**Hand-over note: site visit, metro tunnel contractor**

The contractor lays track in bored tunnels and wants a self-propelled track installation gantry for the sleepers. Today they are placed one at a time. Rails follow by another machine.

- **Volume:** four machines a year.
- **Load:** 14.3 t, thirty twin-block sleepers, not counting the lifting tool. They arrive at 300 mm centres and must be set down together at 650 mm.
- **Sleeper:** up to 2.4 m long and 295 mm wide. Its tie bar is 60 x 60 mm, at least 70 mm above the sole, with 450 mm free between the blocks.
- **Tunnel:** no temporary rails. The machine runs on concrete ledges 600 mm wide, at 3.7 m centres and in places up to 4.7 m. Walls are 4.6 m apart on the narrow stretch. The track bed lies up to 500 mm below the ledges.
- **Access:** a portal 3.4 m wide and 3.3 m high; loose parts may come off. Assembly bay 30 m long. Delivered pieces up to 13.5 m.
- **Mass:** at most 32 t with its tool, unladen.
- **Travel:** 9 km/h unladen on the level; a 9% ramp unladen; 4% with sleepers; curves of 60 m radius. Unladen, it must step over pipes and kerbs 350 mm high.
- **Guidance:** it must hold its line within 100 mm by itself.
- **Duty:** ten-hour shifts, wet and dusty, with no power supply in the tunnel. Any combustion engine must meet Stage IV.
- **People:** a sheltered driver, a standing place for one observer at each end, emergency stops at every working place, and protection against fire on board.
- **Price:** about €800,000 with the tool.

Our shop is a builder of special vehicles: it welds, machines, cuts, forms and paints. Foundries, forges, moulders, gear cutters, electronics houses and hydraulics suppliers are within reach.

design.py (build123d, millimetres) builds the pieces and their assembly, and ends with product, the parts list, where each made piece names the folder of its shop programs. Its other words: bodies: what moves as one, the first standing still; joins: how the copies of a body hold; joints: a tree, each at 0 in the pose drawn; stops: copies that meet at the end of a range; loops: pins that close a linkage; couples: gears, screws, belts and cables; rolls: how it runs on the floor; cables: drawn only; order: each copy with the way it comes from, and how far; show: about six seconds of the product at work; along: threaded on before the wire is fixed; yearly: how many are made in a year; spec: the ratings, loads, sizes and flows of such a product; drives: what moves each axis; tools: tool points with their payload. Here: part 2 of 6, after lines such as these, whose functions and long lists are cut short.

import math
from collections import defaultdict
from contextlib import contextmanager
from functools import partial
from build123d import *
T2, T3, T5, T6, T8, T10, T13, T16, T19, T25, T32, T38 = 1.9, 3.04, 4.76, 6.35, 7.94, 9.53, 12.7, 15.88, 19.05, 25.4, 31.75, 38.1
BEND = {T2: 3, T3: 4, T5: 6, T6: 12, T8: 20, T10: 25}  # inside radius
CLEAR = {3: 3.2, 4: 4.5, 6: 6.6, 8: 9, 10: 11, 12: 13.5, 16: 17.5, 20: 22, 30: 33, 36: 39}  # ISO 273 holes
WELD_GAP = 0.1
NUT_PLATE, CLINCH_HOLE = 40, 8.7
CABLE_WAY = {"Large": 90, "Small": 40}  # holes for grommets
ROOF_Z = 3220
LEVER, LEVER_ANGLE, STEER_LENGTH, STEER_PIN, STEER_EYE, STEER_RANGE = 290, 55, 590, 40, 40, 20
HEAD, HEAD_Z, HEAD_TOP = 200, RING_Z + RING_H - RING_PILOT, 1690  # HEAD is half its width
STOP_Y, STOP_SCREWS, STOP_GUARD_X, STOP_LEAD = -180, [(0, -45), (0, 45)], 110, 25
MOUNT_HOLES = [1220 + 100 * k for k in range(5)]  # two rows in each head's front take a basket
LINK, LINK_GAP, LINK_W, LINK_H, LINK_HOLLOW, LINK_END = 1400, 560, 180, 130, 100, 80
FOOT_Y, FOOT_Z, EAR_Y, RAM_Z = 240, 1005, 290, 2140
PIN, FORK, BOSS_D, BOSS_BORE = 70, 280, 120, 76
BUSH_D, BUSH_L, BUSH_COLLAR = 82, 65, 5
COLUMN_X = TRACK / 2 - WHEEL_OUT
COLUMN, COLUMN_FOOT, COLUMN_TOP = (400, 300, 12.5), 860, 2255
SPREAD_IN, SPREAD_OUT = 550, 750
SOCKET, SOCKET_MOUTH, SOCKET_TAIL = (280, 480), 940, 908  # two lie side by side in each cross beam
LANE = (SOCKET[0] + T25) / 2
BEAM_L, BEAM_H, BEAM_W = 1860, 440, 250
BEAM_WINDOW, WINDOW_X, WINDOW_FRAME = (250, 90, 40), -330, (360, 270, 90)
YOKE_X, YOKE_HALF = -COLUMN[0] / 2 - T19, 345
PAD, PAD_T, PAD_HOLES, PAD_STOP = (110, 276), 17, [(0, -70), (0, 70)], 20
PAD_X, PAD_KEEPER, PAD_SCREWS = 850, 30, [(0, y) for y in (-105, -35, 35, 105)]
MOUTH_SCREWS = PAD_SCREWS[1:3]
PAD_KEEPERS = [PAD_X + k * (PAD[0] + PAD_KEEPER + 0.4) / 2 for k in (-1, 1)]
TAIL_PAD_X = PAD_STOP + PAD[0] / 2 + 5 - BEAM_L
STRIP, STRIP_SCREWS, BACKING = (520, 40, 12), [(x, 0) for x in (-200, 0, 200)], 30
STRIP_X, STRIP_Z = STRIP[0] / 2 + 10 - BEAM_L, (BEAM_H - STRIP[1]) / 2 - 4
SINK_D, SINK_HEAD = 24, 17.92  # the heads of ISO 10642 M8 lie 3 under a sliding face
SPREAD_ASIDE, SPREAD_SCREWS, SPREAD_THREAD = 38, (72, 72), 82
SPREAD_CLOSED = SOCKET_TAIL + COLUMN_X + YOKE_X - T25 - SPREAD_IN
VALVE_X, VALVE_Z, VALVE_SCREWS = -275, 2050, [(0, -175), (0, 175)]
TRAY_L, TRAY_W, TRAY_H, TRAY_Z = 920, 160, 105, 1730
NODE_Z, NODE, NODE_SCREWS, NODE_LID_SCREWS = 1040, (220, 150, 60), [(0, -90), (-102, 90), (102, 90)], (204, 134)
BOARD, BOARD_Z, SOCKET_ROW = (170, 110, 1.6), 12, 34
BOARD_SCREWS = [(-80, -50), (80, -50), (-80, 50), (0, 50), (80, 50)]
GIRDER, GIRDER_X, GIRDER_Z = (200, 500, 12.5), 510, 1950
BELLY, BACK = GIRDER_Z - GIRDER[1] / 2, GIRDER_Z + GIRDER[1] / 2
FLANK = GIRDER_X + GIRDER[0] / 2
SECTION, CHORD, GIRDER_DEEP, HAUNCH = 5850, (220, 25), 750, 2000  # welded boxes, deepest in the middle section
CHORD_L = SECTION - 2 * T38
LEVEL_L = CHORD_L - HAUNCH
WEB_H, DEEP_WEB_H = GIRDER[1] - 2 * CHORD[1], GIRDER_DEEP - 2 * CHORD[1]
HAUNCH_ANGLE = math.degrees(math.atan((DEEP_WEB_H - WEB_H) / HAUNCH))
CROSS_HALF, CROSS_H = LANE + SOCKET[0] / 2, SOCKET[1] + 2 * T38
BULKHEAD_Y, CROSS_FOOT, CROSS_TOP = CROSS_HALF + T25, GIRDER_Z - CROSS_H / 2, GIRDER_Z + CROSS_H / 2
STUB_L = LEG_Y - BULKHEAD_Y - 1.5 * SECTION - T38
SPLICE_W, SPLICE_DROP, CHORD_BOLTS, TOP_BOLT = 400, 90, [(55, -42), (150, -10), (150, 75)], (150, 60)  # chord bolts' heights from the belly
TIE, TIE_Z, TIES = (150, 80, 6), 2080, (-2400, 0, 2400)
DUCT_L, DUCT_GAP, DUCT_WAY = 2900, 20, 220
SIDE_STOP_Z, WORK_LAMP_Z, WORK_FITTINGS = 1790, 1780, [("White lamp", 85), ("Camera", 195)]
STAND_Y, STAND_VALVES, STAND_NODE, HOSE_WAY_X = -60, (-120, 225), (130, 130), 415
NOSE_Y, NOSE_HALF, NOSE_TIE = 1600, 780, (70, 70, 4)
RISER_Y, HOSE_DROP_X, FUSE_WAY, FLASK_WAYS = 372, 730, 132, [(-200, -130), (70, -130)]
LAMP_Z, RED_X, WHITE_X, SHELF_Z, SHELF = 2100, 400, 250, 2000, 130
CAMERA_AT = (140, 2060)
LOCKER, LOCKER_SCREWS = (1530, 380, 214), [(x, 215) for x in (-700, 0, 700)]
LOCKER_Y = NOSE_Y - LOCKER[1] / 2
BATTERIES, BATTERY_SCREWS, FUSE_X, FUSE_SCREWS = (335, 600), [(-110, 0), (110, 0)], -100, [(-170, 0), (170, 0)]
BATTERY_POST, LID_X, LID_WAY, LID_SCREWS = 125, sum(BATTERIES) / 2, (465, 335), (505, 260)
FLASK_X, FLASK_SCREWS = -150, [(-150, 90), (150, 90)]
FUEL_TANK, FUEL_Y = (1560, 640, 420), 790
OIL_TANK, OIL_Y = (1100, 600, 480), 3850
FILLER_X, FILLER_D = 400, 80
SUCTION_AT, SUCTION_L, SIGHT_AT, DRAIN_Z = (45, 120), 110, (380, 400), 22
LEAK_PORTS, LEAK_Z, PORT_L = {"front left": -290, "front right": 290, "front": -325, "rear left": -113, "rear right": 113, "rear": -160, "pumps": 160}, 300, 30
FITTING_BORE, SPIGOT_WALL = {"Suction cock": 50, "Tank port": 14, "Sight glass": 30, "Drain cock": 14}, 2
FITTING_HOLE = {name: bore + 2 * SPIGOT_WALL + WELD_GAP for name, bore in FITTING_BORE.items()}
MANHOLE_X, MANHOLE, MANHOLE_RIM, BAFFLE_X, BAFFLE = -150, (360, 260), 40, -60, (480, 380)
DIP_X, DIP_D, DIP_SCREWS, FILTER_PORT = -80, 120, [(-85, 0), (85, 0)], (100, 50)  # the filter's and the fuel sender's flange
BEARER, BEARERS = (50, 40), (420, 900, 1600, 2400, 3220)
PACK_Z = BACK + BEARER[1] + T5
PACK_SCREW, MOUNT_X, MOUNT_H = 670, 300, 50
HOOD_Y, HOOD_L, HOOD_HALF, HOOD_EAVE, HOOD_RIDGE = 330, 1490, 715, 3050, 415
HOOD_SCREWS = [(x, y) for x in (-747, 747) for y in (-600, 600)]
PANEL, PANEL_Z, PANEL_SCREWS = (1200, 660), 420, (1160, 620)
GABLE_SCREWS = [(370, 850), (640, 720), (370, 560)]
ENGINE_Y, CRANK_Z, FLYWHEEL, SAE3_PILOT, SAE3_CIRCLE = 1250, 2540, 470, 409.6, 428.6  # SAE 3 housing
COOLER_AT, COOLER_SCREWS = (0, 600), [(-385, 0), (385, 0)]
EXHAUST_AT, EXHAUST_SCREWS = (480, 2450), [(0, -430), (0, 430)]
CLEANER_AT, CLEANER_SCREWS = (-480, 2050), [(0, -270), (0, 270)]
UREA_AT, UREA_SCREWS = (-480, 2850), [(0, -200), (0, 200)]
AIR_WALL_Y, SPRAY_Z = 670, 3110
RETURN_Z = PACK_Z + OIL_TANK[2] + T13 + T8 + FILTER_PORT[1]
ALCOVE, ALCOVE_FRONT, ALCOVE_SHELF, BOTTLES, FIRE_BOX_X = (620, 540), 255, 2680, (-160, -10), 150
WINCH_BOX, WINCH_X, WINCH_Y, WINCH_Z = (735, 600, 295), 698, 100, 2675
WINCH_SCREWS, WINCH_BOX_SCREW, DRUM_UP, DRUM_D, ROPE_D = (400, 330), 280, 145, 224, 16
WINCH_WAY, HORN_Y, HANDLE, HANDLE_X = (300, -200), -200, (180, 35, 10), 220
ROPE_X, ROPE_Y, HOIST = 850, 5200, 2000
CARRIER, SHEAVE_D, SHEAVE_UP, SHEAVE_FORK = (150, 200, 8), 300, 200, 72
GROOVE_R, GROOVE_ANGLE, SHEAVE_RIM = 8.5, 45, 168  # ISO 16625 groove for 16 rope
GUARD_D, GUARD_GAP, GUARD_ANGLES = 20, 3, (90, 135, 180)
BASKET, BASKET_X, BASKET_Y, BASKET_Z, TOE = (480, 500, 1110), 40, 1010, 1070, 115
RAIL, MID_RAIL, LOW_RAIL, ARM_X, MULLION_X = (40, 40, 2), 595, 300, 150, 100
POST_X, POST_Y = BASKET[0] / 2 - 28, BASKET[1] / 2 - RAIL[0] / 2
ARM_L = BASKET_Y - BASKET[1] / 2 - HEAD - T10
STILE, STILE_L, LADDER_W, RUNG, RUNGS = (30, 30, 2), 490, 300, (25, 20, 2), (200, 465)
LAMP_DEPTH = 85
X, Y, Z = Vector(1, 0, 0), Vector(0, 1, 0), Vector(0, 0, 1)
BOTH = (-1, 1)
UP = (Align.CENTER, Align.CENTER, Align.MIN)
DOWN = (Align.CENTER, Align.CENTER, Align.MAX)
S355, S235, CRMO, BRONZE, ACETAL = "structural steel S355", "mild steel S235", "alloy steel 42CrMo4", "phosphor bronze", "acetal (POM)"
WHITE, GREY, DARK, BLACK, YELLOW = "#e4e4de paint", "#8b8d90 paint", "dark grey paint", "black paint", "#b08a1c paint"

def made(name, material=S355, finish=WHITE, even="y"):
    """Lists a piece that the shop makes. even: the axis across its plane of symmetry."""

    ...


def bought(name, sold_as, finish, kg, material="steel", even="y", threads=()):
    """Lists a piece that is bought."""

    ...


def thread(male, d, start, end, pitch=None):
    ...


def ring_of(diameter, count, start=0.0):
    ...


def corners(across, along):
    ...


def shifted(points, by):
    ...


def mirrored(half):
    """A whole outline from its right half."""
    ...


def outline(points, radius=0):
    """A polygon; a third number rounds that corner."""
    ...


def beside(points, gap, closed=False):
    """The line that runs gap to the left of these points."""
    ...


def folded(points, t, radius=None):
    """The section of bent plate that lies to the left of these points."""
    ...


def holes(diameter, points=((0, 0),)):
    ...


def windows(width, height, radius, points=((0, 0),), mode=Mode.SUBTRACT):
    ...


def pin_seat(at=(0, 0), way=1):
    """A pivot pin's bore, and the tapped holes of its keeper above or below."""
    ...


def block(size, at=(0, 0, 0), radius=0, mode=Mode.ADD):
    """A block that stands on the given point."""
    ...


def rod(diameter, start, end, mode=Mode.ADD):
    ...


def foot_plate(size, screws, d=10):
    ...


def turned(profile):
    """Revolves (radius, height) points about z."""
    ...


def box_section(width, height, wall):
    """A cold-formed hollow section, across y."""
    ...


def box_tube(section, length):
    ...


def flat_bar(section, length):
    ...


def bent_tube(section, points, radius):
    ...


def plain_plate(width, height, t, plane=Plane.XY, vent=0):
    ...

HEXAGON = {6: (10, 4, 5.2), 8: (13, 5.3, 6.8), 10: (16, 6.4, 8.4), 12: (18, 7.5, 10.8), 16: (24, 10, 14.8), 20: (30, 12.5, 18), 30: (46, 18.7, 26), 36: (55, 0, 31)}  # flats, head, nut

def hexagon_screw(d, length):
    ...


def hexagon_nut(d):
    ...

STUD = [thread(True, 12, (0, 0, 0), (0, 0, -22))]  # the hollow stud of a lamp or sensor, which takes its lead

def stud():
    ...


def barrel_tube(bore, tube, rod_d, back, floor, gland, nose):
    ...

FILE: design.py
def piston_rod(bore, rod_d, floor, piston, tip):
    turned([(0, floor), (bore / 2 - 0.05, floor), (bore / 2 - 0.05, floor + piston), (rod_d / 2, floor + piston), (rod_d / 2, tip), (0, tip)])


def cylinder_eye(pin, outside, width, z):
    rod(outside, (0, -width / 2, z), (0, width / 2, z))
    rod(pin + 0.04, (0, -width, z), (0, width, z), Mode.SUBTRACT)


LIFT_RAM = "hydraulic cylinder 125/70 x 600, bushed eyes for 70 mm pins, 250 bar, with load-holding valve and stroke sensor"
STEER_RAM = "hydraulic cylinder 80/40 x 210, bushed eyes for 40 mm pins, 160 bar, with lock valve, 70 bar relief and stroke sensor"
SPREAD_RAM = "hydraulic cylinder 120/60 x 1300, tapped base and M36 rod end, 250 bar, with lock valve, relief and stroke sensor"
LIFT_CLOSED, LIFT_STROKE, STEER_CLOSED, STEER_STROKE = 982, 600, 486, 210


@bought("Lift barrel", LIFT_RAM, WHITE, 66)
def make_lift_barrel():
    with BuildPart() as barrel:
        barrel_tube(125, 150, 70, 70, 110, 180 + LIFT_STROKE, 870)
        block((80, 110, 75))
        cylinder_eye(PIN, 110, FORK - 1, 0)
        block((70, 100, 130), (103, 0, 330), 6)  # load-holding valve
        rod(20, (90, 0, 455), (90, 0, 800))
        block((40, 40, 40), (88, 0, 790), 4)
    return barrel.part


@bought("Lift rod", LIFT_RAM, "chrome", 36)
def make_lift_rod():
    with BuildPart() as ram:
        piston_rod(125, 70, 110, 70, LIFT_CLOSED - 38)
        cylinder_eye(PIN, 110, LINK_W - 1, LIFT_CLOSED)
    return ram.part


@bought("Steering barrel", STEER_RAM, WHITE, 10, even="x")
def make_steering_barrel():
    with BuildPart() as barrel:
        barrel_tube(80, 95, 40, 90, 110, 145 + STEER_STROKE, 405)
        block((56, STEER_EYE - 2, 92))
        cylinder_eye(STEER_PIN, 76, STEER_EYE, 0)
        block((60, 24, 70), (0, 53, 300), 4)  # port block
    return barrel.part


@bought("Steering rod", STEER_RAM, "chrome", 5)
def make_steering_rod():
    with BuildPart() as ram:
        piston_rod(80, 40, 110, 35, STEER_CLOSED - 45)
        block((44, STEER_EYE - 2, 30), (0, 0, STEER_CLOSED - 52))
        cylinder_eye(STEER_PIN, 76, STEER_EYE, STEER_CLOSED)
    return ram.part


@bought("Spread barrel", SPREAD_RAM, BLACK, 60, threads=[thread(False, 20, (x, y, 0), (x, y, 34)) for x, y in corners(*SPREAD_SCREWS)])
def make_spread_barrel():
    with BuildPart() as barrel:
        barrel_tube(120, 140, 60, 0, 50, 120 + SPREAD_IN + SPREAD_OUT, 1520)
        with Locations(*corners(*SPREAD_SCREWS)):
            Hole(10, 34)
    return barrel.part


@bought("Spread rod", SPREAD_RAM, "chrome", 46, threads=[thread(True, 36, (0, 0, SPREAD_CLOSED), (0, 0, SPREAD_CLOSED + SPREAD_THREAD))])
def make_spread_rod():
    with BuildPart() as ram:
        piston_rod(120, 60, 50, 70, SPREAD_CLOSED)
        rod(36, (0, 0, SPREAD_CLOSED), (0, 0, SPREAD_CLOSED + SPREAD_THREAD))
    return ram.part


@bought("Rod nut", "self-locking hexagon nut M36x2", "zinc steel", 0.39, threads=[thread(False, 36, (0, 0, 0), (0, 0, HEXAGON[36][2]))])
def make_rod_nut():
    return hexagon_nut(36)


# ---------------------------------------------------------------- Leg: column and sliding beam


@made("Column", even="z")
def make_column():
    with BuildPart() as column:
        extrude(box_section(*COLUMN), (COLUMN_TOP - COLUMN_FOOT) / 2, both=True)
        for aside, up in NODE_SCREWS:
            y = NODE_Z + up - (COLUMN_TOP + COLUMN_FOOT) / 2
            rod(6, (0, y, aside), (COLUMN[0], y, aside), Mode.SUBTRACT)
    return column.part


@made("Column cap", even="z")
def make_column_cap():
    with BuildPart() as cap:
        with BuildSketch():
            RectangleRounded(COLUMN[0], COLUMN[1] + 20, 20)
            holes(20)  # vent
        extrude(amount=T10 / 2, both=True)
    return cap.part


@made("Column lug", even="x")
def make_column_lug():
    root = COLUMN[1] / 2 - FOOT_Y
    with BuildPart() as lug:
        with BuildSketch(Plane.YZ):
            add(outline([(root, -110), (85, -85, 70), (85, 85, 70), (root, 110)]))
            pin_seat()
        extrude(amount=T19 / 2, both=True)
    return lug.part


@made("Yoke plate", even="x")
def make_yoke_plate():
    top = COLUMN_TOP - GIRDER_Z
    with BuildPart() as yoke:
        with BuildSketch(Plane.YZ):
            add(outline(mirrored([(110, -520, 30), (YOKE_HALF, -260, 30), (YOKE_HALF, top, 20)])))
            holes(CLEAR[36], [(LANE + SPREAD_ASIDE, 0)])
            windows(45, 45, 8, [(0, -265), (0, -330)])
        extrude(amount=T19 / 2, both=True)
    return yoke.part


@made("Rod seat", even="x")
def make_rod_seat():
    with BuildPart() as seat:
        with BuildSketch(Plane.YZ):
            Rectangle(BEAM_W - 2 * T10, 200)
            holes(CLEAR[36], [(SPREAD_ASIDE, 0)])
        extrude(amount=T25 / 2, both=True)
    return seat.part


@made("Beam web")
def make_beam_web():
    with BuildPart() as web:
        with BuildSketch(Plane.XZ):
            Rectangle(BEAM_L, BEAM_H - 2 * T13, align=(Align.MAX, Align.CENTER))
            windows(*BEAM_WINDOW, [(WINDOW_X, 0)])
            for k in BOTH:
                holes(CLEAR[8], shifted(STRIP_SCREWS, (STRIP_X, k * STRIP_Z)))
        extrude(amount=T10 / 2, both=True)
    return web.part


@made("Window frame")
def make_window_frame():
    with BuildPart() as frame:
        with BuildSketch(Plane.XZ):
            RectangleRounded(*WINDOW_FRAME)
            windows(*BEAM_WINDOW)
        extrude(amount=T8 / 2, both=True)
    return frame.part


@made("Beam flange", even="z")
def make_beam_flange():
    with BuildPart() as flange:
        with BuildSketch():
            Rectangle(BEAM_L, BEAM_W, align=(Align.MAX, Align.CENTER))
            holes(8, shifted(PAD_HOLES, (TAIL_PAD_X, 0)))
        extrude(amount=T13 / 2, both=True)
    return flange.part


@made("Strip backing")
def make_strip_backing():
    """Lies in the beam's corner behind a wear strip."""
    with BuildPart() as bar:
        Box(STRIP[0], BACKING, BACKING, align=DOWN)
        z = STRIP_Z + T13 - BEAM_H / 2
        for x, _ in STRIP_SCREWS:
            rod(8, (x, -BACKING, z), (x, BACKING, z), Mode.SUBTRACT)
    return bar.part


@made("Beam diaphragm", even="z")
def make_beam_diaphragm():
    inside = (BEAM_W - 2 * T10, BEAM_H - 2 * T13)
    with BuildPart() as diaphragm:
        with BuildSketch(Plane.YZ):
            Rectangle(*inside)
            windows(2 * BACKING + 4, 2 * BACKING + 4, 4, corners(*inside))
            with Locations((SPREAD_ASIDE + 100, 0)):
                SlotCenterToCenter(200, 148, mode=Mode.SUBTRACT)  # passes the cylinder
        extrude(amount=T19 / 2, both=True)
    return diaphragm.part


def wear_plate(length, width, t, screws):
    with BuildPart() as plate:
        with BuildSketch():
            RectangleRounded(length, width, 10)
        extrude(amount=-t)
        with Locations(*screws):
            CounterSinkHole(CLEAR[8] / 2, SINK_D / 2, counter_sink_angle=90)
    return plate.part


def shim(length, width, screws):
    with BuildPart() as plate:
        with BuildSketch():
            RectangleRounded(length, width, 10)
            holes(CLEAR[10], screws)
        extrude(amount=T2)
    return plate.part


@made("Wear strip", ACETAL, "black plastic")
def make_wear_strip():
    """Four at the corners of the beam's tail take the twist of a leg that stands on one wheel."""
    return wear_plate(*STRIP, STRIP_SCREWS)


@made("Strip shim", S235, "zinc steel")
def make_strip_shim():
    return shim(*STRIP[:2], STRIP_SCREWS)


@made("Wear pad", ACETAL, "black plastic")
def make_wear_pad():
    return wear_plate(*PAD, PAD_T, PAD_HOLES)


@made("Mouth pad", ACETAL, "black plastic")
def make_mouth_pad():
    """Screwed and greased from outside; its keepers take the drag."""
    with BuildPart() as pad:
        with BuildSketch():
            RectangleRounded(*PAD, 10)
            holes(CLEAR[8], PAD_HOLES)
            holes(8, MOUTH_SCREWS)
        extrude(amount=-PAD_T)
    return pad.part


@made("Pad shim", S235, "zinc steel")
def make_pad_shim():
    return shim(*PAD, PAD_HOLES + MOUTH_SCREWS)


@made("Pad stop", even="z")
def make_pad_stop():
    return plain_plate(PAD_STOP, BEAM_W - 20, T13)


@made("Pad keeper", finish=DARK, even="z")
def make_pad_keeper():
    with BuildPart() as keeper:
        with BuildSketch():
            RectangleRounded(PAD_KEEPER, BEAM_W, 5)
            holes(12, PAD_SCREWS)
        extrude(amount=T13 / 2, both=True)
    return keeper.part


@made("Valve plate", finish=DARK)
def make_valve_plate():
    with BuildPart() as plate:
        with BuildSketch(Plane.XZ):
            add(outline(mirrored([(85, TRAY_Z - VALVE_Z), (85, 205)]), 8))
            holes(10, VALVE_SCREWS)
        extrude(amount=T13 / 2, both=True)
    return plate.part


@made("Hose tray", S235, even="x")
def make_hose_tray():
    with BuildPart() as tray:
        extrude(Plane.YZ * folded(mirrored([(-TRAY_W / 2, TRAY_H), (-TRAY_W / 2, 0)]), T5), TRAY_L / 2, both=True)
    return tray.part


@bought("Valve block", "hydraulic proportional valve block, 6 sections and a flow divider, 350 bar, coils 24 V 24 W", BLACK, 32, "ductile iron", "x")
def make_valve_block():
    with BuildPart() as valves:
        foot_plate((150, 385), VALVE_SCREWS)
        block((150, 300, 110), radius=6)
        for x in (-40, 40):
            for k in range(6):
                rod(38, (x, 48 * k - 120, 110), (x, 48 * k - 120, 165))
    return valves.part


NODE_BOX = "die-cast aluminium enclosure 220 x 150 x 64, IP67, with cable entry seal"
NODE_THREADS = [thread(False, 3, (x, y, BOARD_Z), (x, y, BOARD_Z - 8)) for x, y in BOARD_SCREWS]
NODE_THREADS += [thread(False, 4, (x, y, NODE[2]), (x, y, NODE[2] - 12)) for x, y in corners(*NODE_LID_SCREWS)]
NODE_ENTRIES = [14 * k - 70 for k in range(11)]


@bought("Node box", NODE_BOX, GREY, 1.1, "aluminium A380", "x", NODE_THREADS)
def make_node_box():
    with BuildPart() as box:
        foot_plate((NODE[0], 200), NODE_SCREWS, 6)
        block(NODE, radius=8)
        block((NODE[0] - 8, NODE[1] - 8, NODE[2]), (0, 0, 3), 4, Mode.SUBTRACT)
        for tapped in NODE_THREADS:
            x, y, top = tapped["from"]
            rod(7 if top == BOARD_Z else 13, (x, y, 0), (x, y, top))
            rod(tapped["d"], tapped["from"], tapped["to"], Mode.SUBTRACT)
        block((160, 12, 20), (0, NODE[1] / 2 + 6, 32))
        for x in NODE_ENTRIES:
            rod(11, (x, NODE[1] / 2 - 4, 42), (x, NODE[1] / 2 + 12, 42), Mode.SUBTRACT)
    return box.part


@bought("Node lid", "clear lid with gasket for enclosure 220 x 150", "clear", 0.16, "PC")
def make_node_lid():
    with BuildPart() as lid:
        foot_plate(NODE[:2], corners(*NODE_LID_SCREWS), 4)
    return lid.part


@made("Node board", "FR4", "green plastic", "x")
def make_node_board():
    with BuildPart() as board:
        with BuildSketch():
            Rectangle(*BOARD[:2])
            holes(CLEAR[3], BOARD_SCREWS)
        extrude(amount=BOARD[2])
    return board.part


# ---------------------------------------------------------------- Basket and ladder


@made("Basket floor", S235)
def make_basket_floor():
    with BuildPart() as floor:
        extrude(Plane.XZ * folded(mirrored([(-BASKET[0] / 2, TOE), (-BASKET[0] / 2, 0)]), T3), BASKET[1] / 2, both=True)
        with GridLocations(90, 90, 4, 4):  # drains
            Hole(10)
    return floor.part


@made("Basket toe board", S235)
def make_basket_toe_board():
    return plain_plate(BASKET[0], TOE, T3, Plane.XZ)


@made("Basket post", S235)
def make_basket_post():
    return box_tube(RAIL, BASKET[2] - T3 - RAIL[1])


@made("Basket top rail", S235)
def make_basket_top_rail():
    return box_tube(RAIL, BASKET[0])


@made("Basket cross rail", S235)
def make_basket_cross_rail():
    return box_tube(RAIL, 2 * POST_X - RAIL[0])


@made("Basket side rail", S235)
def make_basket_side_rail():
    return box_tube(RAIL, 2 * POST_Y - RAIL[0])


@made("Basket upper mullion", S235)
def make_basket_upper_mullion():
    return box_tube(STILE, BASKET[2] - MID_RAIL - 1.5 * RAIL[1])


@made("Basket lower mullion", S235)
def make_basket_lower_mullion():
    return box_tube(STILE, MID_RAIL - 1.5 * RAIL[1] - T3)


@made("Basket flange", S235)
def make_basket_flange():
    with BuildPart() as flange:
        with BuildSketch(Plane.XZ):
            add(outline(mirrored([(22, MOUNT_HOLES[0] - 25), (22, HEAD_TOP - 2)])))
            holes(CLEAR[10], [(0, z) for z in MOUNT_HOLES])
        extrude(amount=T10 / 2, both=True)
    return flange.part


@made("Basket arm", S235)
def make_basket_arm():
    return box_tube(RAIL, ARM_L)


BRACE_RISE, BRACE_ANGLE = MID_RAIL - LOW_RAIL - RAIL[1], 35


@made("Basket brace", S235, even="x")
def make_basket_brace():
    with BuildPart() as brace:
        extrude(box_section(*RAIL), ARM_L, both=True)
        Box(100, 2 * ARM_L, BRACE_RISE, rotation=(-BRACE_ANGLE, 0, 0), mode=Mode.INTERSECT)  # both mitres
    return brace.part


@made("Ladder stile", S235)
def make_ladder_stile():
    return box_tube(STILE, STILE_L)


@made("Ladder rung", S235, GREY)
def make_ladder_rung():
    return box_tube(RUNG, LADDER_W - STILE[0])


STIRRUP_D, STIRRUP_BEND = 16, 35
STIRRUP = mirrored([((LADDER_W + STILE[0] + STIRRUP_D) / 2, 60), ((LADDER_W + STILE[0] + STIRRUP_D) / 2, -270)])


@made("Ladder stirrup", finish=GREY)
def make_ladder_stirrup():
    return bent_tube((STIRRUP_D, 0), STIRRUP, STIRRUP_BEND)


# ---------------------------------------------------------------- Girders and end frames


@made("Girder chord")
def make_girder_chord():
    return flat_bar(CHORD, CHORD_L)


@made("Level chord")
def make_level_chord():
    return flat_bar(CHORD, LEVEL_L)


@made("Haunch chord", even="x")
def make_haunch_chord():
    with BuildPart() as chord:
        add(flat_bar(CHORD, 2 * HAUNCH))
        Box(CHORD[0], HAUNCH, HAUNCH, rotation=(HAUNCH_ANGLE, 0, 0), mode=Mode.INTERSECT)  # both mitres
    return chord.part


@made("Deep web", even="x")
def make_deep_web():
    return plain_plate(CHORD_L / 2, DEEP_WEB_H, T6, Plane.YZ)


@made("Level web", even="x")
def make_level_web():
    return plain_plate(LEVEL_L, WEB_H, T6, Plane.YZ)


@made("Haunch web", even="x")
def make_haunch_web():
    with BuildPart() as web:
        with BuildSketch(Plane.YZ):
            add(outline([(0, 0), (HAUNCH, 0), (HAUNCH, WEB_H), (0, DEEP_WEB_H)]))
        extrude(amount=T6 / 2, both=True)
    return web.part


@made("Deep diaphragm")
def make_deep_diaphragm():
    return plain_plate(GIRDER[0] - 2 * T6, DEEP_WEB_H, T8, Plane.XZ, 80)


@made("Girder diaphragm")
def make_girder_diaphragm():
    return plain_plate(GIRDER[0] - 2 * T6, WEB_H, T10, Plane.XZ, 80)


@made("Girder stub")
def make_girder_stub():
    return box_tube(GIRDER, STUB_L)


def splice_bolts(depth):
    """Six stand round the lower chord, which is in tension."""
    return mirrored([*CHORD_BOLTS, (TOP_BOLT[0], depth - TOP_BOLT[1])])


def splice_flange(depth):
    with BuildPart() as flange:
        with BuildSketch(Plane.XZ):
            add(outline(mirrored([(SPLICE_W / 2, -SPLICE_DROP, 70), (SPLICE_W / 2, depth + 12, 15)])))
            windows(140, depth - 200, 40, [(0, depth / 2 + 40)])
            holes(CLEAR[30], splice_bolts(depth))
        extrude(amount=T38 / 2, both=True)
    return flange.part


@made("Splice flange")
def make_splice_flange():
    return splice_flange(GIRDER[1])


@made("Deep splice flange")
def make_deep_splice_flange():
    return splice_flange(GIRDER_DEEP)


@bought("Splice bolt", "hexagon bolt M30x110, class 10.9", "blackened steel", 0.8, threads=[thread(True, 30, (0, 0, 0), (0, 0, -110), 3.5)])
def make_splice_bolt():
    return hexagon_screw(30, 110)


@bought("Splice nut", "hexagon nut M30, class 10", "blackened steel", 0.23, threads=[thread(False, 30, (0, 0, 0), (0, 0, HEXAGON[30][2]), 3.5)])
def make_splice_nut():
    return hexagon_nut(30)


@made("Girder tie")
def make_girder_tie():
    return box_tube(TIE, 2 * GIRDER_X - GIRDER[0])


@made("Pipe duct", S235, even="x")
def make_pipe_duct():
    with BuildPart() as duct:
        extrude(Plane.XZ * folded(mirrored([(-260, 70), (-260, 0)]), T3), DUCT_L / 2, both=True)
        block((80, 140, T3), (0, DUCT_WAY - (DUCT_L + DUCT_GAP) / 2, 0), 30, Mode.SUBTRACT)  # drain, and way down to the tool
    return duct.part


@made("Stop pad", S235)
def make_stop_pad():
    with BuildPart() as pad:
        with BuildSketch():
            RectangleRounded(76, 116, 8)
            holes(6, STOP_SCREWS)
        extrude(amount=-T13)
    return pad.part


@made("Lamp bracket", S235)
def make_lamp_bracket():
    with BuildPart() as bracket:
        with BuildSketch():
            add(outline([(0, -45), (235, -30, 15), (235, 30, 15), (0, 45)]))
            holes(CLEAR[12], [(x, 0) for _, x in WORK_FITTINGS])
        extrude(amount=-T8)
    return bracket.part


def cross_flange(greased):
    """Thick enough to bear the wear pads of a leg at full spread; nipples stand over the pad that it bears."""
    with BuildPart() as flange:
        with BuildSketch():
            Rectangle(2 * SOCKET_MOUTH, 2 * CROSS_HALF)
            for side in BOTH:
                holes(10, shifted(PAD_HOLES, (side * greased, side * LANE)))
                holes(CLEAR[8], shifted(MOUTH_SCREWS, (side * PAD_X, side * LANE)))
                for x in PAD_KEEPERS:
                    holes(CLEAR[12], shifted(PAD_SCREWS, (side * x, side * LANE)))
        extrude(amount=T38 / 2, both=True)
    return flange.part


GREASED = {1: PAD_X, -1: COLUMN_X + YOKE_X + SPREAD_OUT + TAIL_PAD_X}  # a standing leg bears up at the mouth and down at the tail


@made("Cross flange", even="z")
def make_cross_flange():
    return cross_flange(GREASED[1])


@made("Cross sole", even="z")
def make_cross_sole():
    return cross_flange(GREASED[-1])


@made("Cross web")
def make_cross_web():
    return plain_plate(2 * SOCKET_MOUTH, SOCKET[1], T25, Plane.XZ)


@made("Socket cap", even="x")
def make_socket_cap():
    with BuildPart() as cap:
        with BuildSketch(Plane.YZ):
            Rectangle(*SOCKET)
            holes(CLEAR[20], shifted(corners(*SPREAD_SCREWS), (SPREAD_ASIDE, 0)))
            holes(64, [(SPREAD_ASIDE, 0)])  # way to the cylinder's ports
        extrude(amount=T32 / 2, both=True)
    return cap.part


@made("Bulkhead")
def make_bulkhead():
    return plain_plate(2 * SOCKET_MOUTH, CROSS_H, T25, Plane.XZ)


@made("Valve stand", finish=DARK)
def make_valve_stand():
    with BuildPart() as stand:
        with BuildSketch(Plane.XZ):
            add(outline(mirrored([(255, 0), (255, 440, 20)])))
            holes(10, shifted(VALVE_SCREWS, STAND_VALVES))
            holes(6, shifted(NODE_SCREWS, STAND_NODE))
        extrude(amount=T13 / 2, both=True)
    return stand.part


@made("Lashing eye", finish="#6b4a1e paint")
def make_lashing_eye():
    with BuildPart() as eye:
        with BuildSketch(Plane.XZ):
            add(outline(mirrored([(68, -110, 66), (68, 0)])))
            holes(60, [(0, -48)])
        extrude(amount=T19 / 2, both=True)
    return eye.part


# ---------------------------------------------------------------- Nose

NOSE_L = NOSE_Y - BULKHEAD_Y
TRAY_Y = YOKE_HALF + T13 + TRAY_W / 2


@made("Nose web", even="x")
def make_nose_web():
    with BuildPart() as web:
        with BuildSketch(Plane.YZ):
            Rectangle(NOSE_L, CROSS_TOP - BELLY - T13, align=Align.MIN)
            windows(220, 130, 50, [(NOSE_L - 250, 220)])
            windows(TRAY_W + 30, 380, 12, [(TRAY_Y - BULKHEAD_Y, 200)])
        extrude(amount=T10 / 2, both=True)
    return web.part


@made("Nose flange", even="z")
def make_nose_flange():
    return plain_plate(120, NOSE_L, T13)


@made("Nose tie")
def make_nose_tie():
    return box_tube(NOSE_TIE, 2 * (FLANK - T10))


def tank_screws(size):
    return corners(size[0] - 200, size[1] + 50)


NOSE_SCREWS = {8: shifted(LOCKER_SCREWS, (0, -LOCKER_Y)), 10: shifted(tank_screws(FUEL_TANK), (0, -FUEL_Y)) + shifted(FUSE_SCREWS, (FUSE_X, -LOCKER_Y))}
NOSE_SCREWS[10] += [point for x in BATTERIES for point in shifted(BATTERY_SCREWS, (x, -LOCKER_Y))]
NOSE_WAYS = {"Large": [(FUSE_X, FUSE_WAY - LOCKER_Y), *mirrored([(HOSE_WAY_X, -RISER_Y)])], "Small": shifted(FLASK_WAYS, (0, -LOCKER_Y))}


@made("Nose deck", even="z")
def make_nose_deck():
    """Its origin is over the cross beam."""
    with BuildPart() as deck:
        with BuildSketch():
            add(outline(mirrored([(NOSE_HALF, -NOSE_Y, 10), (NOSE_HALF, -440, 10), (HOSE_DROP_X - 25, -440, 15), (HOSE_DROP_X - 25, -CROSS_HALF)])))
            for d, points in NOSE_SCREWS.items():
                holes(CLEAR[d], points)
            for size, points in NOSE_WAYS.items():
                holes(CABLE_WAY[size], points)
        extrude(amount=T6 / 2, both=True)
    return deck.part


LAMPS = [("Red lamp", -RED_X), ("White lamp", -WHITE_X), ("White lamp", WHITE_X), ("Red lamp", RED_X)]


@made("Lamp panel", S235)
def make_lamp_panel():
    with BuildPart() as panel:
        extrude(Plane.YZ * folded([(-SHELF, 0), (0, 0), (0, CROSS_TOP - SHELF_Z - 15)], T5), FLANK, both=True)
        for x, z in [*[(x, LAMP_Z) for _, x in LAMPS], CAMERA_AT]:
            rod(CLEAR[12], (x, 0, z - SHELF_Z), (x, -T5, z - SHELF_Z), Mode.SUBTRACT)
        with Locations((0, -SHELF / 2 - 5)):
            Hole(CLEAR[12] / 2)
        chamfer(panel.edges().filter_by(Axis.Z).group_by(Axis.Y)[0], 60)
    return panel.part


def lamp(diameter, depth):
    r = diameter / 2
    with BuildPart() as body:
        turned([(0, 0), (r - 18, 0), (r, 25), (r, depth - 16), (r - 8, depth - 16), (r - 14, depth - 6), (r / 2, depth), (0, depth)])
        stud()
    return body.part


@bought("Red lamp", "LED tail lamp 140 mm, red, 24 V 4 W", "#8e1420 plastic", 0.4, "PC", threads=STUD)
def make_red_lamp():
    return lamp(140, 70)


@bought("White lamp", "LED head lamp 120 mm, 24 V 25 W", "#8f93a3 plastic", 0.7, "aluminium A380", threads=STUD)
def make_white_lamp():
    return lamp(120, LAMP_DEPTH)


@bought("Beacon", "LED flashing beacon 100 mm, amber, 24 V 6 W", "#d9821a plastic", 0.25, "PC", threads=STUD)
def make_beacon():
    return lamp(100, 55)


@bought("Camera", "vehicle camera 24 V 3 W, IP69", "black plastic", 0.3, "aluminium A380", threads=STUD)
def make_camera():
    with BuildPart() as camera:
        block((64, 56, 60), radius=14)
        rod(36, (0, 0, 60), (0, 0, 72))
        stud()
    return camera.part


def arch(size):
    """The outside of a wrapper with two legs, across y."""
    return mirrored([(size[1] / 2, 0), (size[1] / 2, size[2])])


def arch_end(size, drain=False):
    """The plate that closes such a wrapper."""
    half, top = size[1] / 2 - T3, size[2] - T3
    with BuildPart() as end:
        extrude(Plane.YZ * outline(mirrored([(half, 0), (half, top, BEND[T3] + 1)])), T3 / 2, both=True)
        if drain:
            rod(FITTING_HOLE["Drain cock"], (-T3, 0, DRAIN_Z), (T3, 0, DRAIN_Z), Mode.SUBTRACT)
    return end.part


LOCKER_NUTS = shifted(FLASK_SCREWS, (FLASK_X, 0)) + shifted(corners(*LID_SCREWS), (LID_X, 0))


@made("Locker", S235)
def make_locker():
    with BuildPart() as locker:
        extrude(Plane.YZ * folded([(LOCKER[1] / 2 + 42, T3), (LOCKER[1] / 2, T3), *arch(LOCKER)[1:]], T3), LOCKER[0] / 2, both=True)
        with BuildSketch(Plane.XZ):
            windows(420, 110, 15, [(FUSE_X, 80)], Mode.ADD)
        extrude(amount=LOCKER[1], mode=Mode.SUBTRACT)
        with Locations(*LOCKER_SCREWS):
            Hole(CLEAR[8] / 2)
        with Locations(*LOCKER_NUTS):
            Hole(CLINCH_HOLE / 2)
        block((*LID_WAY, T3), (LID_X, 0, LOCKER[2] - T3), 15, Mode.SUBTRACT)  # the batteries lift out here
    return locker.part


@made("Locker lid", S235, DARK)
def make_locker_lid():
    with BuildPart() as lid:
        with BuildSketch():
            RectangleRounded(LID_SCREWS[0] + 30, LID_WAY[1] + 30, 15)
            holes(CLEAR[6], corners(*LID_SCREWS))
        extrude(amount=T3)
    return lid.part


@made("Locker end", S235, even="x")
def make_locker_end():
    return arch_end(LOCKER)


@bought("Battery", "lead-acid starter battery 12 V 85 Ah 800 A, size L4, in its hold-down tray", "black plastic", 24, "PP")
def make_battery():
    with BuildPart() as battery:
        foot_plate((250, 315), BATTERY_SCREWS)
        block((175, 315, 165), radius=8)
        for side in BOTH:
            rod(18, (0, side * BATTERY_POST, 165), (0, side * BATTERY_POST, 190))
    return battery.part


@bought("Fuse box", "battery isolator switch 24 V 250 A with fuse box, lamp and horn relays and surge suppressor, lid at the front", "black plastic", 3, "PA6")
def make_fuse_box():
    with BuildPart() as box:
        foot_plate((380, 150), FUSE_SCREWS)
        block((300, 150, 150), radius=8)
        rod(60, (0, -75, 80), (0, -130, 80))
        block((90, 25, 20), (0, -140, 70), 4)
    return box.part


@bought("Accumulator", "hydraulic piston accumulator 6 l, 250 bar, with safety block, on clamp feet", "#d5d7da paint", 22)
def make_accumulator():
    with BuildPart() as flask:
        rod(130, (-340, 0, 90), (340, 0, 90))
        fillet(flask.edges().filter_by(GeomType.CIRCLE), 30)
        for x, y in FLASK_SCREWS:
            rod(140, (x - 15, 0, 90), (x + 15, 0, 90))
            block((30, 80, 40), (x, 0, 0))
            block((30, 2 * y + 24, 6), (x, 0, 0))
            rod(CLEAR[6], (x, y, 0), (x, y, 6), Mode.SUBTRACT)
    return flask.part


def tank_floor(size):
    with BuildPart() as floor:
        with BuildSketch():
            RectangleRounded(size[0], size[1] + 84, 10)
            holes(CLEAR[10], tank_screws(size))
        extrude(amount=T5)
    return floor.part


def tank_shell(size, fittings=()):
    with BuildPart() as shell:
        extrude(Plane.YZ * folded(arch(size), T3), size[0] / 2, both=True)
        with Locations((FILLER_X, 0)):
            Hole(FILLER_D / 2 - 5)
        block((*MANHOLE, size[2]), (MANHOLE_X, 0, 0), 40, Mode.SUBTRACT)
        for name, x, z in fittings:
            rod(FITTING_HOLE[name], (x, 0, z), (x, -size[1], z), Mode.SUBTRACT)
    return shell.part


OIL_FITTINGS = [("Suction cock", *SUCTION_AT), ("Sight glass", *SIGHT_AT), *[("Tank port", x, LEAK_Z) for x in LEAK_PORTS.values()]]
MANHOLE_SCREWS = [(i * (MANHOLE[0] + MANHOLE_RIM) / 2, k * (MANHOLE[1] + MANHOLE_RIM) / 2) for i in (-1, 0, 1) for k in (-1, 0, 1) if i or k]


@made("Fuel tank floor", S235)
def make_fuel_tank_floor():
    return tank_floor(FUEL_TANK)


@made("Fuel tank shell", S235)
def make_fuel_tank_shell():
    return tank_shell(FUEL_TANK)


@made("Fuel tank end", S235, even="x")
def make_fuel_tank_end():
    return arch_end(FUEL_TANK, drain=True)


@made("Oil tank floor", S235)
def make_oil_tank_floor():
    return tank_floor(OIL_TANK)


@made("Oil tank shell", S235)
def make_oil_tank_shell():
    return tank_shell(OIL_TANK, OIL_FITTINGS)


@made("Oil tank end", S235, even="x")
def make_oil_tank_end():
    return arch_end(OIL_TANK, drain=True)


@made("Tank baffle", S235, even="x")
def make_tank_baffle():
    with BuildPart() as baffle:
        with BuildSketch(Plane.YZ):
            add(outline([(30, 0), (BAFFLE[0], 0), (*BAFFLE, 30), (0, BAFFLE[1]), (0, 30)]))
        extrude(amount=T3 / 2, both=True)
    return baffle.part

def manhole_rim(d):
    with BuildSketch() as rim:
        RectangleRounded(MANHOLE[0] + 2 * MANHOLE_RIM, MANHOLE[1] + 2 * MANHOLE_RIM, 20)
        holes(d, MANHOLE_SCREWS)
    return rim.sketch


@made("Manhole frame", S235)
def make_manhole_frame():
    with BuildPart() as frame:
        with BuildSketch():
            add(manhole_rim(8))
            windows(*MANHOLE, 40)
        extrude(amount=T13)
    return frame.part


@made("Manhole cover", S235)
def make_manhole_cover():
    """Bedded, like the flange that it carries, on flange sealant."""
    with BuildPart() as cover:
        with BuildSketch():
            add(manhole_rim(CLEAR[8]))
            holes(DIP_D, [(DIP_X, 0)])
            holes(8, shifted(DIP_SCREWS, (DIP_X, 0)))
        extrude(amount=T8)
    return cover.part


@bought("Return filter", "hydraulic tank-top return filter, 10 micron, 250 l/min, with bypass and clogging indicator", BLACK, 5, "aluminium A380", "x")
def make_return_filter():
    with BuildPart() as unit:
        foot_plate((200, 150), DIP_SCREWS, 8)
        turned([(0, -330), (DIP_D / 2 - 2, -330, 10), (DIP_D / 2 - 2, 0), (70, 0), (70, 100, 12), (0, 100)])
        rod(70, (0, 0, FILTER_PORT[1]), (0, -FILTER_PORT[0], FILTER_PORT[1]))
    return unit.part


@bought("Fuel gauge", "mechanical float level gauge with dial, on a tank flange", BLACK, 1.2, "aluminium A380")
def make_fuel_gauge():
    with BuildPart() as gauge:
        foot_plate((200, 150), DIP_SCREWS, 8)
        turned([(0, -410), (20, -410), (20, 0), (40, 0), (40, 22, 4), (0, 22)])
    return gauge.part


@bought("Tank filler", "weld-on tank head with filler cap, breather and two hose ports", DARK, 1.2, S235)
def make_tank_filler():
    # The dip tubes under its ports aren't drawn
    r = FILLER_D / 2
    with BuildPart() as filler:
        turned([(r - 5, 0), (r, 0), (r, 40), (r + 8, 40), (r + 8, 65, 6), (0, 65), (0, 55), (r - 5, 55)])
    return filler.part


def spigot(r):
    """The start of a weld-on fitting's profile, which stands in the tank's wall."""
    return [(r, -T3), (r + SPIGOT_WALL, -T3), (r + SPIGOT_WALL, 0)]


@bought("Tank port", "weld-on hose tail, bore 14", WHITE, 0.05, S235)
def make_tank_port():
    r = FITTING_BORE["Tank port"] / 2
    with BuildPart() as fitting:
        turned([*spigot(r), (r + 7, 0), (r + 7, 6), (r + 4, 6), (r + 4, PORT_L), (r, PORT_L)])
    return fitting.part


def cock(bore, length):
    """The ball isn't drawn"""
    r = bore / 2
    turned([*spigot(r), (r + 4, 0), (r + 4, 0.2 * length), (1.3 * r + 6, 0.25 * length), (1.3 * r + 6, 0.75 * length), (r + 4, 0.8 * length), (r + 4, length), (r, length)])
    rod(10, (r + 3, 0, length / 2), (1.3 * r + 22, 0, length / 2))
    block((4, 1.2 * length, 16), (1.3 * r + 22, 0, length / 2 - 8))


@bought("Suction cock", "weld-on hydraulic suction cock, bore 50, with 125 micron strainer", WHITE, 2.8, S235)
def make_suction_cock():
    with BuildPart() as fitting:
        cock(FITTING_BORE["Suction cock"], SUCTION_L)
        turned([(26, 10), (26, 5), (24, 5), (24, -220), (22, -220), (22, 10)])
    return fitting.part


@bought("Drain cock", "weld-on tank drain cock, bore 14", WHITE, 0.2, S235)
def make_drain_cock():
    with BuildPart() as fitting:
        cock(FITTING_BORE["Drain cock"], 50)
    return fitting.part


@bought("Sight glass", "weld-on oil level sight glass with thermometer", WHITE, 0.3, S235)
def make_sight_glass():
    r = FITTING_BORE["Sight glass"] / 2
    with BuildPart() as fitting:
        turned([*spigot(r), (r + 14, 0), (r + 14, 20, 3), (r, 20), (r, 16), (0, 16), (0, 10), (r, 10)])
    return fitting.part


# ---------------------------------------------------------------- Power pack and hood


def bearer(length, screws):
    with BuildPart() as bar:
        Box(BEARER[0], length, BEARER[1])
        for d, y in screws:
            with Locations((0, -y, BEARER[1] / 2), (0, y, BEARER[1] / 2)):
                Hole(d / 2, 2 * d)
    return bar.part


@made("Deck bearer")
def make_deck_bearer():
    return bearer(2 * HOOD_HALF, [(10, PACK_SCREW)])


@made("Engine bearer")
def make_engine_bearer():
    return bearer(2 * HOOD_HALF, [(10, PACK_SCREW), (12, MOUNT_X)])


@made("Tank bearer")
def make_tank_bearer():
    return bearer(2 * FLANK - 40, [(10, tank_screws(OIL_TANK)[0][0])])


MOUNTS = [(side * MOUNT_X, y) for side in BOTH for y in BEARERS[1:3]]
PACK_SCREWS = [(side * PACK_SCREW, y) for side in BOTH for y in BEARERS]
PACK_UNITS = [("Cooler", COOLER_AT, COOLER_SCREWS), ("Exhaust unit", EXHAUST_AT, EXHAUST_SCREWS), ("Air cleaner", CLEANER_AT, CLEANER_SCREWS), ("Urea tank", UREA_AT, UREA_SCREWS)]
HOODS = (HOOD_Y + HOOD_L / 2, HOOD_Y + 1.5 * HOOD_L + 4)
PACK_NUTS = {8: [point for y in HOODS for point in shifted(HOOD_SCREWS, (0, y))], 10: [point for _, at, screws in PACK_UNITS for point in shifted(screws, at)]}
HOOD_EDGE = [(HOOD_HALF, T3), (HOOD_HALF, HOOD_EAVE - PACK_Z), (HOOD_RIDGE, ROOF_Z - PACK_Z)]


@made("Pack deck", S235)
def make_pack_deck():
    with BuildPart() as deck:
        with BuildSketch():
            add(outline(mirrored([(HOOD_HALF + 55, HOOD_Y - 10), (HOOD_HALF + 55, HOOD_Y + 2 * HOOD_L + 15)]), 15))
            holes(CLEAR[10], PACK_SCREWS)
            holes(CLEAR[12], MOUNTS)
            for d, points in PACK_NUTS.items():
                holes(CLEAR[d], points)
            windows(520, 420, 40, [(0, 2850)])  # hose ways
            windows(420, 100, 20, [(0, HOOD_Y)])
        extrude(amount=-T5)
    return deck.part


@bought("Engine mount", "rubber engine mount 100 x 50, M12 stud and M12 socket", "black plastic", 0.9, threads=[thread(True, 12, (0, 0, 0), (0, 0, -22)), thread(False, 12, (0, 0, MOUNT_H), (0, 0, MOUNT_H - 20))])
def make_engine_mount():
    with BuildPart() as mount:
        turned([(0, 0), (50, 0), (50, 5), (42, MOUNT_H / 2), (50, MOUNT_H - 5), (50, MOUNT_H), (6, MOUNT_H), (6, MOUNT_H - 20), (0, MOUNT_H - 20)])
        stud()
    return mount.part


PUMP_SCREWS = ring_of(SAE3_CIRCLE, 12, 15)


@bought("Engine", "diesel engine 110 kW, 4.4 l, four cylinders, Stage IV, with 24 V starter and 100 A alternator", "#3d4f63 paint", 420, "cast iron", threads=[thread(False, 10, (x, FLYWHEEL, z), (x, FLYWHEEL - 22, z)) for x, z in PUMP_SCREWS])
def make_engine():
    """Origin on the crankshaft."""
    foot = PACK_Z + MOUNT_H - CRANK_Z
    with BuildPart() as engine:
        crankcase = mirrored([(110, -250, 20), (130, -110), (185, -100), (185, 80), (135, 170), (135, 450), (105, 455), (105, 540, 30)])
        extrude(Plane.XZ * outline(crankcase), 340, both=True)
        rod(451, (0, 340, 0), (0, FLYWHEEL, 0))
        rod(SAE3_PILOT, (0, FLYWHEEL - 12, 0), (0, FLYWHEEL, 0), Mode.SUBTRACT)
        rod(190, (0, -340, 0), (0, -400, 0))  # pulley
        rod(150, (-205, -340, 250), (-205, -150, 250))  # alternator
        rod(115, (-225, 100, 30), (-225, 345, 30))  # starter
        rod(90, (170, -260, 380), (170, 260, 380))  # manifolds
        rod(90, (-170, -120, 400), (-170, 260, 400))
        rod(170, (255, 20, 400), (255, 200, 400))  # turbocharger
        rod(100, (220, -150, -40), (220, -150, 140))  # oil filter
        for x, y in shifted(MOUNTS, (0, -ENGINE_Y)):
            block((260, 100, 15), (x * 0.74, y, foot), 10)
            block((120, 60, 170), (x * 0.52, y * 0.95, foot))
            rod(CLEAR[12], (x, y, foot), (x, y, foot + 15), Mode.SUBTRACT)
        for x, z in PUMP_SCREWS:
            rod(10, (x, FLYWHEEL, z), (x, FLYWHEEL - 22, z), Mode.SUBTRACT)
    return engine.part


@bought("Pump set", "hydraulic pump set: two 75 cm3 travel pumps and a 45 cm3 work pump, with charge filters and a return manifold, on an SAE 3 plate with coupling", BLACK, 150, "cast iron")
def make_pump_set():
    with BuildPart() as pumps:
        rod(SAE3_PILOT - 0.1, (0, -8, 0), (0, 0, 0))
        rod(451, (0, 0, 0), (0, 20, 0))
        rod(160, (0, 20, 0), (0, 800, 0))
        for y in (190, 470):
            block((240, 230, 230), (0, y, -115), 25)
            block((120, 110, 60), (0, y, 115), 8)
        block((240, 190, 220), (0, 735, -110), 20)
        for x, z in PUMP_SCREWS:
            rod(CLEAR[10], (x, 0, z), (x, 20, z), Mode.SUBTRACT)
    return pumps.part


@bought("Cooler", "cooler pack for water, charge air and oil, with hydraulic fan", BLACK, 70, "aluminium")
def make_cooler():
    with BuildPart() as cooler:
        foot_plate((810, 160), COOLER_SCREWS)
        block((700, 160, 780), radius=10)
        rod(660, (0, 80, 400), (0, 170, 400))
        rod(630, (0, 85, 400), (0, 170, 400), Mode.SUBTRACT)
        rod(160, (0, 80, 400), (0, 200, 400))
        with BuildSketch(Plane.XZ.offset(-120)):
            with Locations((0, 400)), PolarLocations(185, 7):
                Rectangle(240, 70)
        extrude(amount=8)
    return cooler.part


def canister(diameter, length, height, screws):
    with BuildPart() as can:
        rod(diameter, (0, -length / 2, height), (0, length / 2, height))
        fillet(can.edges().filter_by(GeomType.CIRCLE), 30)
        foot_plate((160, 2 * screws[1][1] + 40), screws)
        for y in (-length / 4, length / 4):
            rod(diameter + 10, (0, y - 15, height), (0, y + 15, height))
            block((120, 30, height), (0, y, 0))
    return can.part


@bought("Exhaust unit", "exhaust particle filter and SCR catalyst on its stand", "stainless steel", 55, "stainless steel 304")
def make_exhaust_unit():
    return canister(320, 780, 520, EXHAUST_SCREWS)


@bought("Air cleaner", "engine air cleaner on its stand", "black plastic", 9, "PP")
def make_air_cleaner():
    return canister(260, 460, 560, CLEANER_SCREWS)


@bought("Urea tank", "urea tank 30 l with dosing unit", "#d8dde6 plastic", 36, "HDPE")
def make_urea_tank():
    with BuildPart() as tank:
        foot_plate((260, 440), UREA_SCREWS)
        block((260, 340, 380), radius=40)
        rod(70, (0, 0, 380), (0, 0, 420))
    return tank.part


@made("Hood", S235)
def make_hood():
    with BuildPart() as hood:
        extrude(Plane.XZ * folded(mirrored([(HOOD_HALF + 52, T3), *HOOD_EDGE]), T3), HOOD_L / 2, both=True)
        with BuildSketch(Plane.YZ):
            windows(PANEL[0] - 90, PANEL[1] - 90, 30, [(0, PANEL_Z)], Mode.ADD)
            with Locations(*shifted(corners(*PANEL_SCREWS), (0, PANEL_Z))):
                Circle(CLINCH_HOLE / 2)
        extrude(amount=HOOD_HALF, both=True, mode=Mode.SUBTRACT)
        with Locations(*HOOD_SCREWS):
            Hole(CLEAR[8] / 2)
    return hood.part


@made("Intake hood", S235, even="x")
def make_intake_hood():
    """The cooler's air comes in through the roof, ahead of the air wall"""
    eave, ridge = (Vector(x, 0, z) for x, z in HOOD_EDGE[1:])
    middle = Y * ((HOOD_Y + AIR_WALL_Y) / 2 - HOODS[0])
    with BuildPart() as hood:
        add(make_hood())
        with BuildSketch(Plane(middle + Z * ridge.Z)):
            with GridLocations(190, 16, 4, 18):
                Rectangle(175, 11)
        extrude(amount=-T3, mode=Mode.SUBTRACT)
        with BuildSketch(Plane(middle + (eave + ridge) / 2, x_dir=eave - ridge, z_dir=(eave - ridge).cross(Y))):
            with GridLocations(0, 16, 1, 18):
                Rectangle(260, 11)
        slots = extrude(amount=10, both=True, mode=Mode.SUBTRACT)
        mirror(slots, Plane.YZ, Mode.SUBTRACT)
    return hood.part


@made("Air wall", S235)
def make_air_wall():
    """Closes the hood round the cooler, so that the fan can't draw from the engine bay"""
    inside = beside(mirrored([(HOOD_HALF, 0), *HOOD_EDGE[1:]]), T3)
    with BuildPart() as wall:
        with BuildSketch(Plane.XZ):
            add(outline([(x, z, 2 * BEND[T3] if z > T3 else 0) for x, z in inside]))
            add(outline(mirrored([(490, -1), (490, 215, 15), (353, 215), (353, 783)])), mode=Mode.SUBTRACT)  # the cooler, and the hoses beside it
            windows(190, 30, 12, [(-30, SPRAY_Z - PACK_Z)])
        extrude(amount=T2 / 2, both=True)
    return wall.part


@made("Hood panel", S235, even="x")
def make_hood_panel():
    with BuildPart() as panel:
        with BuildSketch(Plane.YZ):
            RectangleRounded(*PANEL, 25)
            holes(CLEAR[6], corners(*PANEL_SCREWS))
            with GridLocations(350, 50, 3, 9):  # vents
                Rectangle(290, 11, mode=Mode.SUBTRACT)
        extrude(amount=T2 / 2, both=True)
    return panel.part


def gable():
    return outline(mirrored([(HOOD_HALF, 0), *[(*p, BEND[T3] + T3) for p in HOOD_EDGE[1:]]]))


@made("Hood front", S235)
def make_hood_front():
    with BuildPart() as wall:
        with BuildSketch(Plane.XZ):
            add(gable())
            holes(CLINCH_HOLE, mirrored(GABLE_SCREWS))
            windows(ALCOVE[0] - 60, 1800, 30)  # the cooler draws air through the alcove too
            windows(180, 170, 20, mirrored([(500, 665)]))
            windows(150, 320, 15, mirrored([(HOSE_WAY_X, 0)]))  # hose way
        extrude(amount=T3 / 2, both=True)
    return wall.part


@made("Hood back", S235)
def make_hood_back():
    with BuildPart() as wall:
        with BuildSketch(Plane.XZ):
            add(gable())
            holes(120, [(EXHAUST_AT[0], 520)])
            holes(80, [(MANHOLE_X + DIP_X, RETURN_Z - PACK_Z)])
            windows(700, 320, 30)  # hose way
            with Locations((0, 820)), GridLocations(350, 40, 2, 4):  # vents
                Rectangle(290, 11, mode=Mode.SUBTRACT)
        extrude(amount=T3 / 2, both=True)
    return wall.part


@made("Gable hatch", S235)
def make_gable_hatch():
    with BuildPart() as hatch:
        with BuildSketch(Plane.XZ):
            add(outline([(345, 535), (665, 535), (665, 760), (400, 905), (345, 905)], 15))
            holes(CLEAR[6], GABLE_SCREWS)
        extrude(amount=T3 / 2, both=True)
    return hatch.part


@made("Alcove", S235)
def make_alcove():
    half = ALCOVE[0] / 2
    with BuildPart() as alcove:
        extrude(folded(mirrored([(-half, ALCOVE[1]), (-half, 0)]), T3), ROOF_Z - CROSS_TOP - T3)
        with BuildSketch(Plane.XZ):
            windows(460, 430, 20, [(0, ALCOVE_SHELF + 215 - CROSS_TOP)], Mode.ADD)
        extrude(amount=-T3, mode=Mode.SUBTRACT)
        with BuildSketch(Plane.YZ):
            windows(240, 400, 20, [(390, 245)], Mode.ADD)  # hose ways
        extrude(amount=half, both=True, mode=Mode.SUBTRACT)
    return alcove.part


@made("Alcove roof", S235, even="z")
def make_alcove_roof():
    return plain_plate(ALCOVE[0] + 20, ALCOVE[1] + 20, T3)


@made("Alcove shelf", S235)
def make_alcove_shelf():
    with BuildPart() as shelf:
        with BuildSketch():
            Rectangle(ALCOVE[0] - 2 * T3, 240)
            holes(CLEAR[12], [(x, 0) for x in (*BOTTLES, FIRE_BOX_X)])
        extrude(amount=-T5)
    return shelf.part


@bought("Fire bottle", "fire suppression bottle 4 kg with valve and foot stud", "#a3242a paint", 8, threads=STUD)
def make_fire_bottle():
    with BuildPart() as bottle:
        turned([(0, 0), (62, 0, 8), (62, 355, 42), (16, 355), (16, 385), (0, 385)])
        stud()
    return bottle.part


@bought("Fire release", "pneumatic release unit for fire suppression, with foot stud", "#b9bcc2 paint", 3, threads=STUD)
def make_fire_release():
    with BuildPart() as unit:
        block((120, 90, 300), radius=12)
        rod(50, (0, -45, 220), (0, -58, 220))
        stud()
    return unit.part


# ---------------------------------------------------------------- Winches, tool carrier and locks

WINCH = "hydraulic winch motor with 40:1 planetary drum, 50 kN, spring brake, counterbalance valve, limit switch and absolute drum encoder 4-20 mA"
WINCH_COVER = (WINCH_BOX[0], WINCH_BOX[1] + 2 * T3, WINCH_BOX[2] + T25)


@made("Winch pedestal")
def make_winch_pedestal():
    top = WINCH_Z - T25 - CROSS_TOP
    with BuildPart() as pedestal:
        with BuildSketch(Plane.XZ):
            add(outline([(-220, 0), (220, 0), (220, 130, 40), (340, top - 60), (340, top), (-220, top)]))
            add(outline([(60, 90), (150, 90), (150, 180), (220, top - 80), (60, top - 80)], 20), mode=Mode.SUBTRACT)
        extrude(amount=T10 / 2, both=True)
    return pedestal.part


@made("Winch rib", even="x")
def make_winch_rib():
    return plain_plate(2 * LANE - T10, WINCH_Z - T25 - CROSS_TOP, T10, Plane.YZ)


@made("Winch bed", even="x")
def make_winch_bed():
    with BuildPart() as bed:
        with BuildSketch():
            Rectangle(*WINCH_BOX[:2])
            holes(16, corners(*WINCH_SCREWS))
            holes(90, mirrored([WINCH_WAY]))  # hose ways
        extrude(amount=T25 / 2, both=True)
        for x, y in corners(2 * WINCH_BOX_SCREW, WINCH_BOX[1]):
            rod(6, (x, y, 0), (x, y - math.copysign(14, y), 0), Mode.SUBTRACT)
    return bed.part


@made("Winch cover", S235, even="x")
def make_winch_cover():
    with BuildPart() as cover:
        extrude(Plane.YZ * folded(arch(WINCH_COVER), T3), WINCH_COVER[0] / 2, both=True)
        for way, z in ((-1, T25 + 155), (1, T25 + 220)):  # the rope leaves by the higher slot
            with BuildSketch(Plane.XZ):
                windows(365, 105, 30, [(0, z)], Mode.ADD)
                holes(40, [(0, z + 55)])  # a tongue in its upper edge
                with Locations(*mirrored([(WINCH_BOX_SCREW, T25 / 2)])):
                    Circle(CLEAR[6] / 2)
            extrude(amount=way * WINCH_COVER[1], mode=Mode.SUBTRACT)
    return cover.part


@made("Horn cover", S235, even="x")
def make_horn_cover():
    """The winch cover of the engine end."""
    with BuildPart() as cover:
        add(make_winch_cover())
        with Locations((0, HORN_Y)):
            Hole(CLEAR[12] / 2)
    return cover.part


@bought("Horn", "electric horn 24 V 36 W, 110 mm, on a foot stud", "black plastic", 0.5, "ABS", "x", STUD)
def make_horn():
    with BuildPart() as horn:
        rod(110, (0, -35, 65), (0, 35, 65))
        fillet(horn.edges().filter_by(GeomType.CIRCLE), 12)
        Cylinder(20, 20, align=UP)
        stud()
    return horn.part


HANDLE_BOW, HANDLE_BEND = mirrored([(HANDLE[0] / 2, 0), (HANDLE[0] / 2, HANDLE[1])]), 15


@made("Cover handle", S235, BLACK)
def make_cover_handle():
    return bent_tube((HANDLE[2], 0), HANDLE_BOW, HANDLE_BEND)


@made("Winch cover end", S235, even="x")
def make_winch_cover_end():
    return arch_end((*WINCH_COVER[:2], WINCH_BOX[2]))


@bought("Winch frame", WINCH, BLACK, 62)
def make_winch_frame():
    with BuildPart() as frame:
        for side in BOTH:
            block((70, 380, 14), (side * 215, 0, 0), 8)
            block((30, 240, 240), (side * 195, 0, 0))
        rod(60, (-190, 0, DRUM_UP), (190, 0, DRUM_UP))
        rod(150, (-345, 0, DRUM_UP), (-200, 0, DRUM_UP))  # motor and brake
        rod(200, (200, 0, DRUM_UP), (300, 0, DRUM_UP))  # gear case
        with Locations(*corners(*WINCH_SCREWS)):
            Hole(CLEAR[16] / 2)
    return frame.part


@bought("Winch drum", WINCH, DARK, 42)
def make_winch_drum():
    with BuildPart() as drum:
        half = [(DRUM_D / 2, 168), (140, 168), (140, 179.5), (30.05, 179.5)]  # drawn to the middle of its rope
        turned(half + [(r, -z) for r, z in reversed(half)])
    return drum.part


@made("Carrier beam")
def make_carrier_beam():
    return box_tube(CARRIER, 2 * ROPE_X + 140)


GUARDS = [Vector(SHEAVE_RIM + GUARD_GAP + GUARD_D / 2, 0).rotate(Axis.Z, angle) for angle in GUARD_ANGLES]


@made("Sheave cheek", even="x")
def make_sheave_cheek():
    half, rim, foot = CARRIER[0] / 2 + WELD_GAP, GUARDS[0].length + 30, -SHEAVE_UP - 150
    with BuildPart() as cheek:
        with BuildSketch(Plane.YZ):
            legs = [(-130, -SHEAVE_UP), (-130, foot, 15), (-half, foot), (-half, -SHEAVE_UP, 12), (half, -SHEAVE_UP, 12), (half, foot), (130, foot, 15)]
            add(outline([*legs, (130, -SHEAVE_UP), (45, rim, 30), (-rim, rim, rim - 5), (-rim, -40, 30)]))
            pin_seat(way=-1)
            holes(GUARD_D + WELD_GAP, GUARDS)
        extrude(amount=T19 / 2, both=True)
    return cheek.part


@made("Rope guard")
def make_rope_guard():
    """Three cross the rim where the rope wraps it, too near for a slack rope to pass."""
    with BuildPart() as bar:
        Cylinder(GUARD_D / 2, SHEAVE_FORK + 2 * T19 + 12)
    return bar.part


@made("Sheave", "steel C45", YELLOW)
def make_sheave():
    half, seat, flank = BUSH_L / 2, BUSH_D / 2, math.radians(GROOVE_ANGLE / 2)
    apex = SHEAVE_D / 2 - GROOVE_R / math.sin(flank)
    with BuildPart() as sheave:
        side = [(SHEAVE_RIM, half - 2), (SHEAVE_RIM - 2, half), (seat + 1, half), (seat, half - 1)]
        turned(side + [(r, -z) for r, z in reversed(side)])
        groove = outline([(apex, 0, GROOVE_R), *[(apex + 50, k * 50 * math.tan(flank)) for k in BOTH]])
        revolve(Plane.XZ * groove, Axis.Z, mode=Mode.SUBTRACT)
    return sheave.part


NIPPLE_DEPTH, LOAD_PIN_SPAN = 8, SHEAVE_FORK + 2 * T19
LOAD_PIN = "load-measuring pin 70 x 140, 100 kN, 24 V 1 W, 4-20 mA, with keeper slot and grease way"
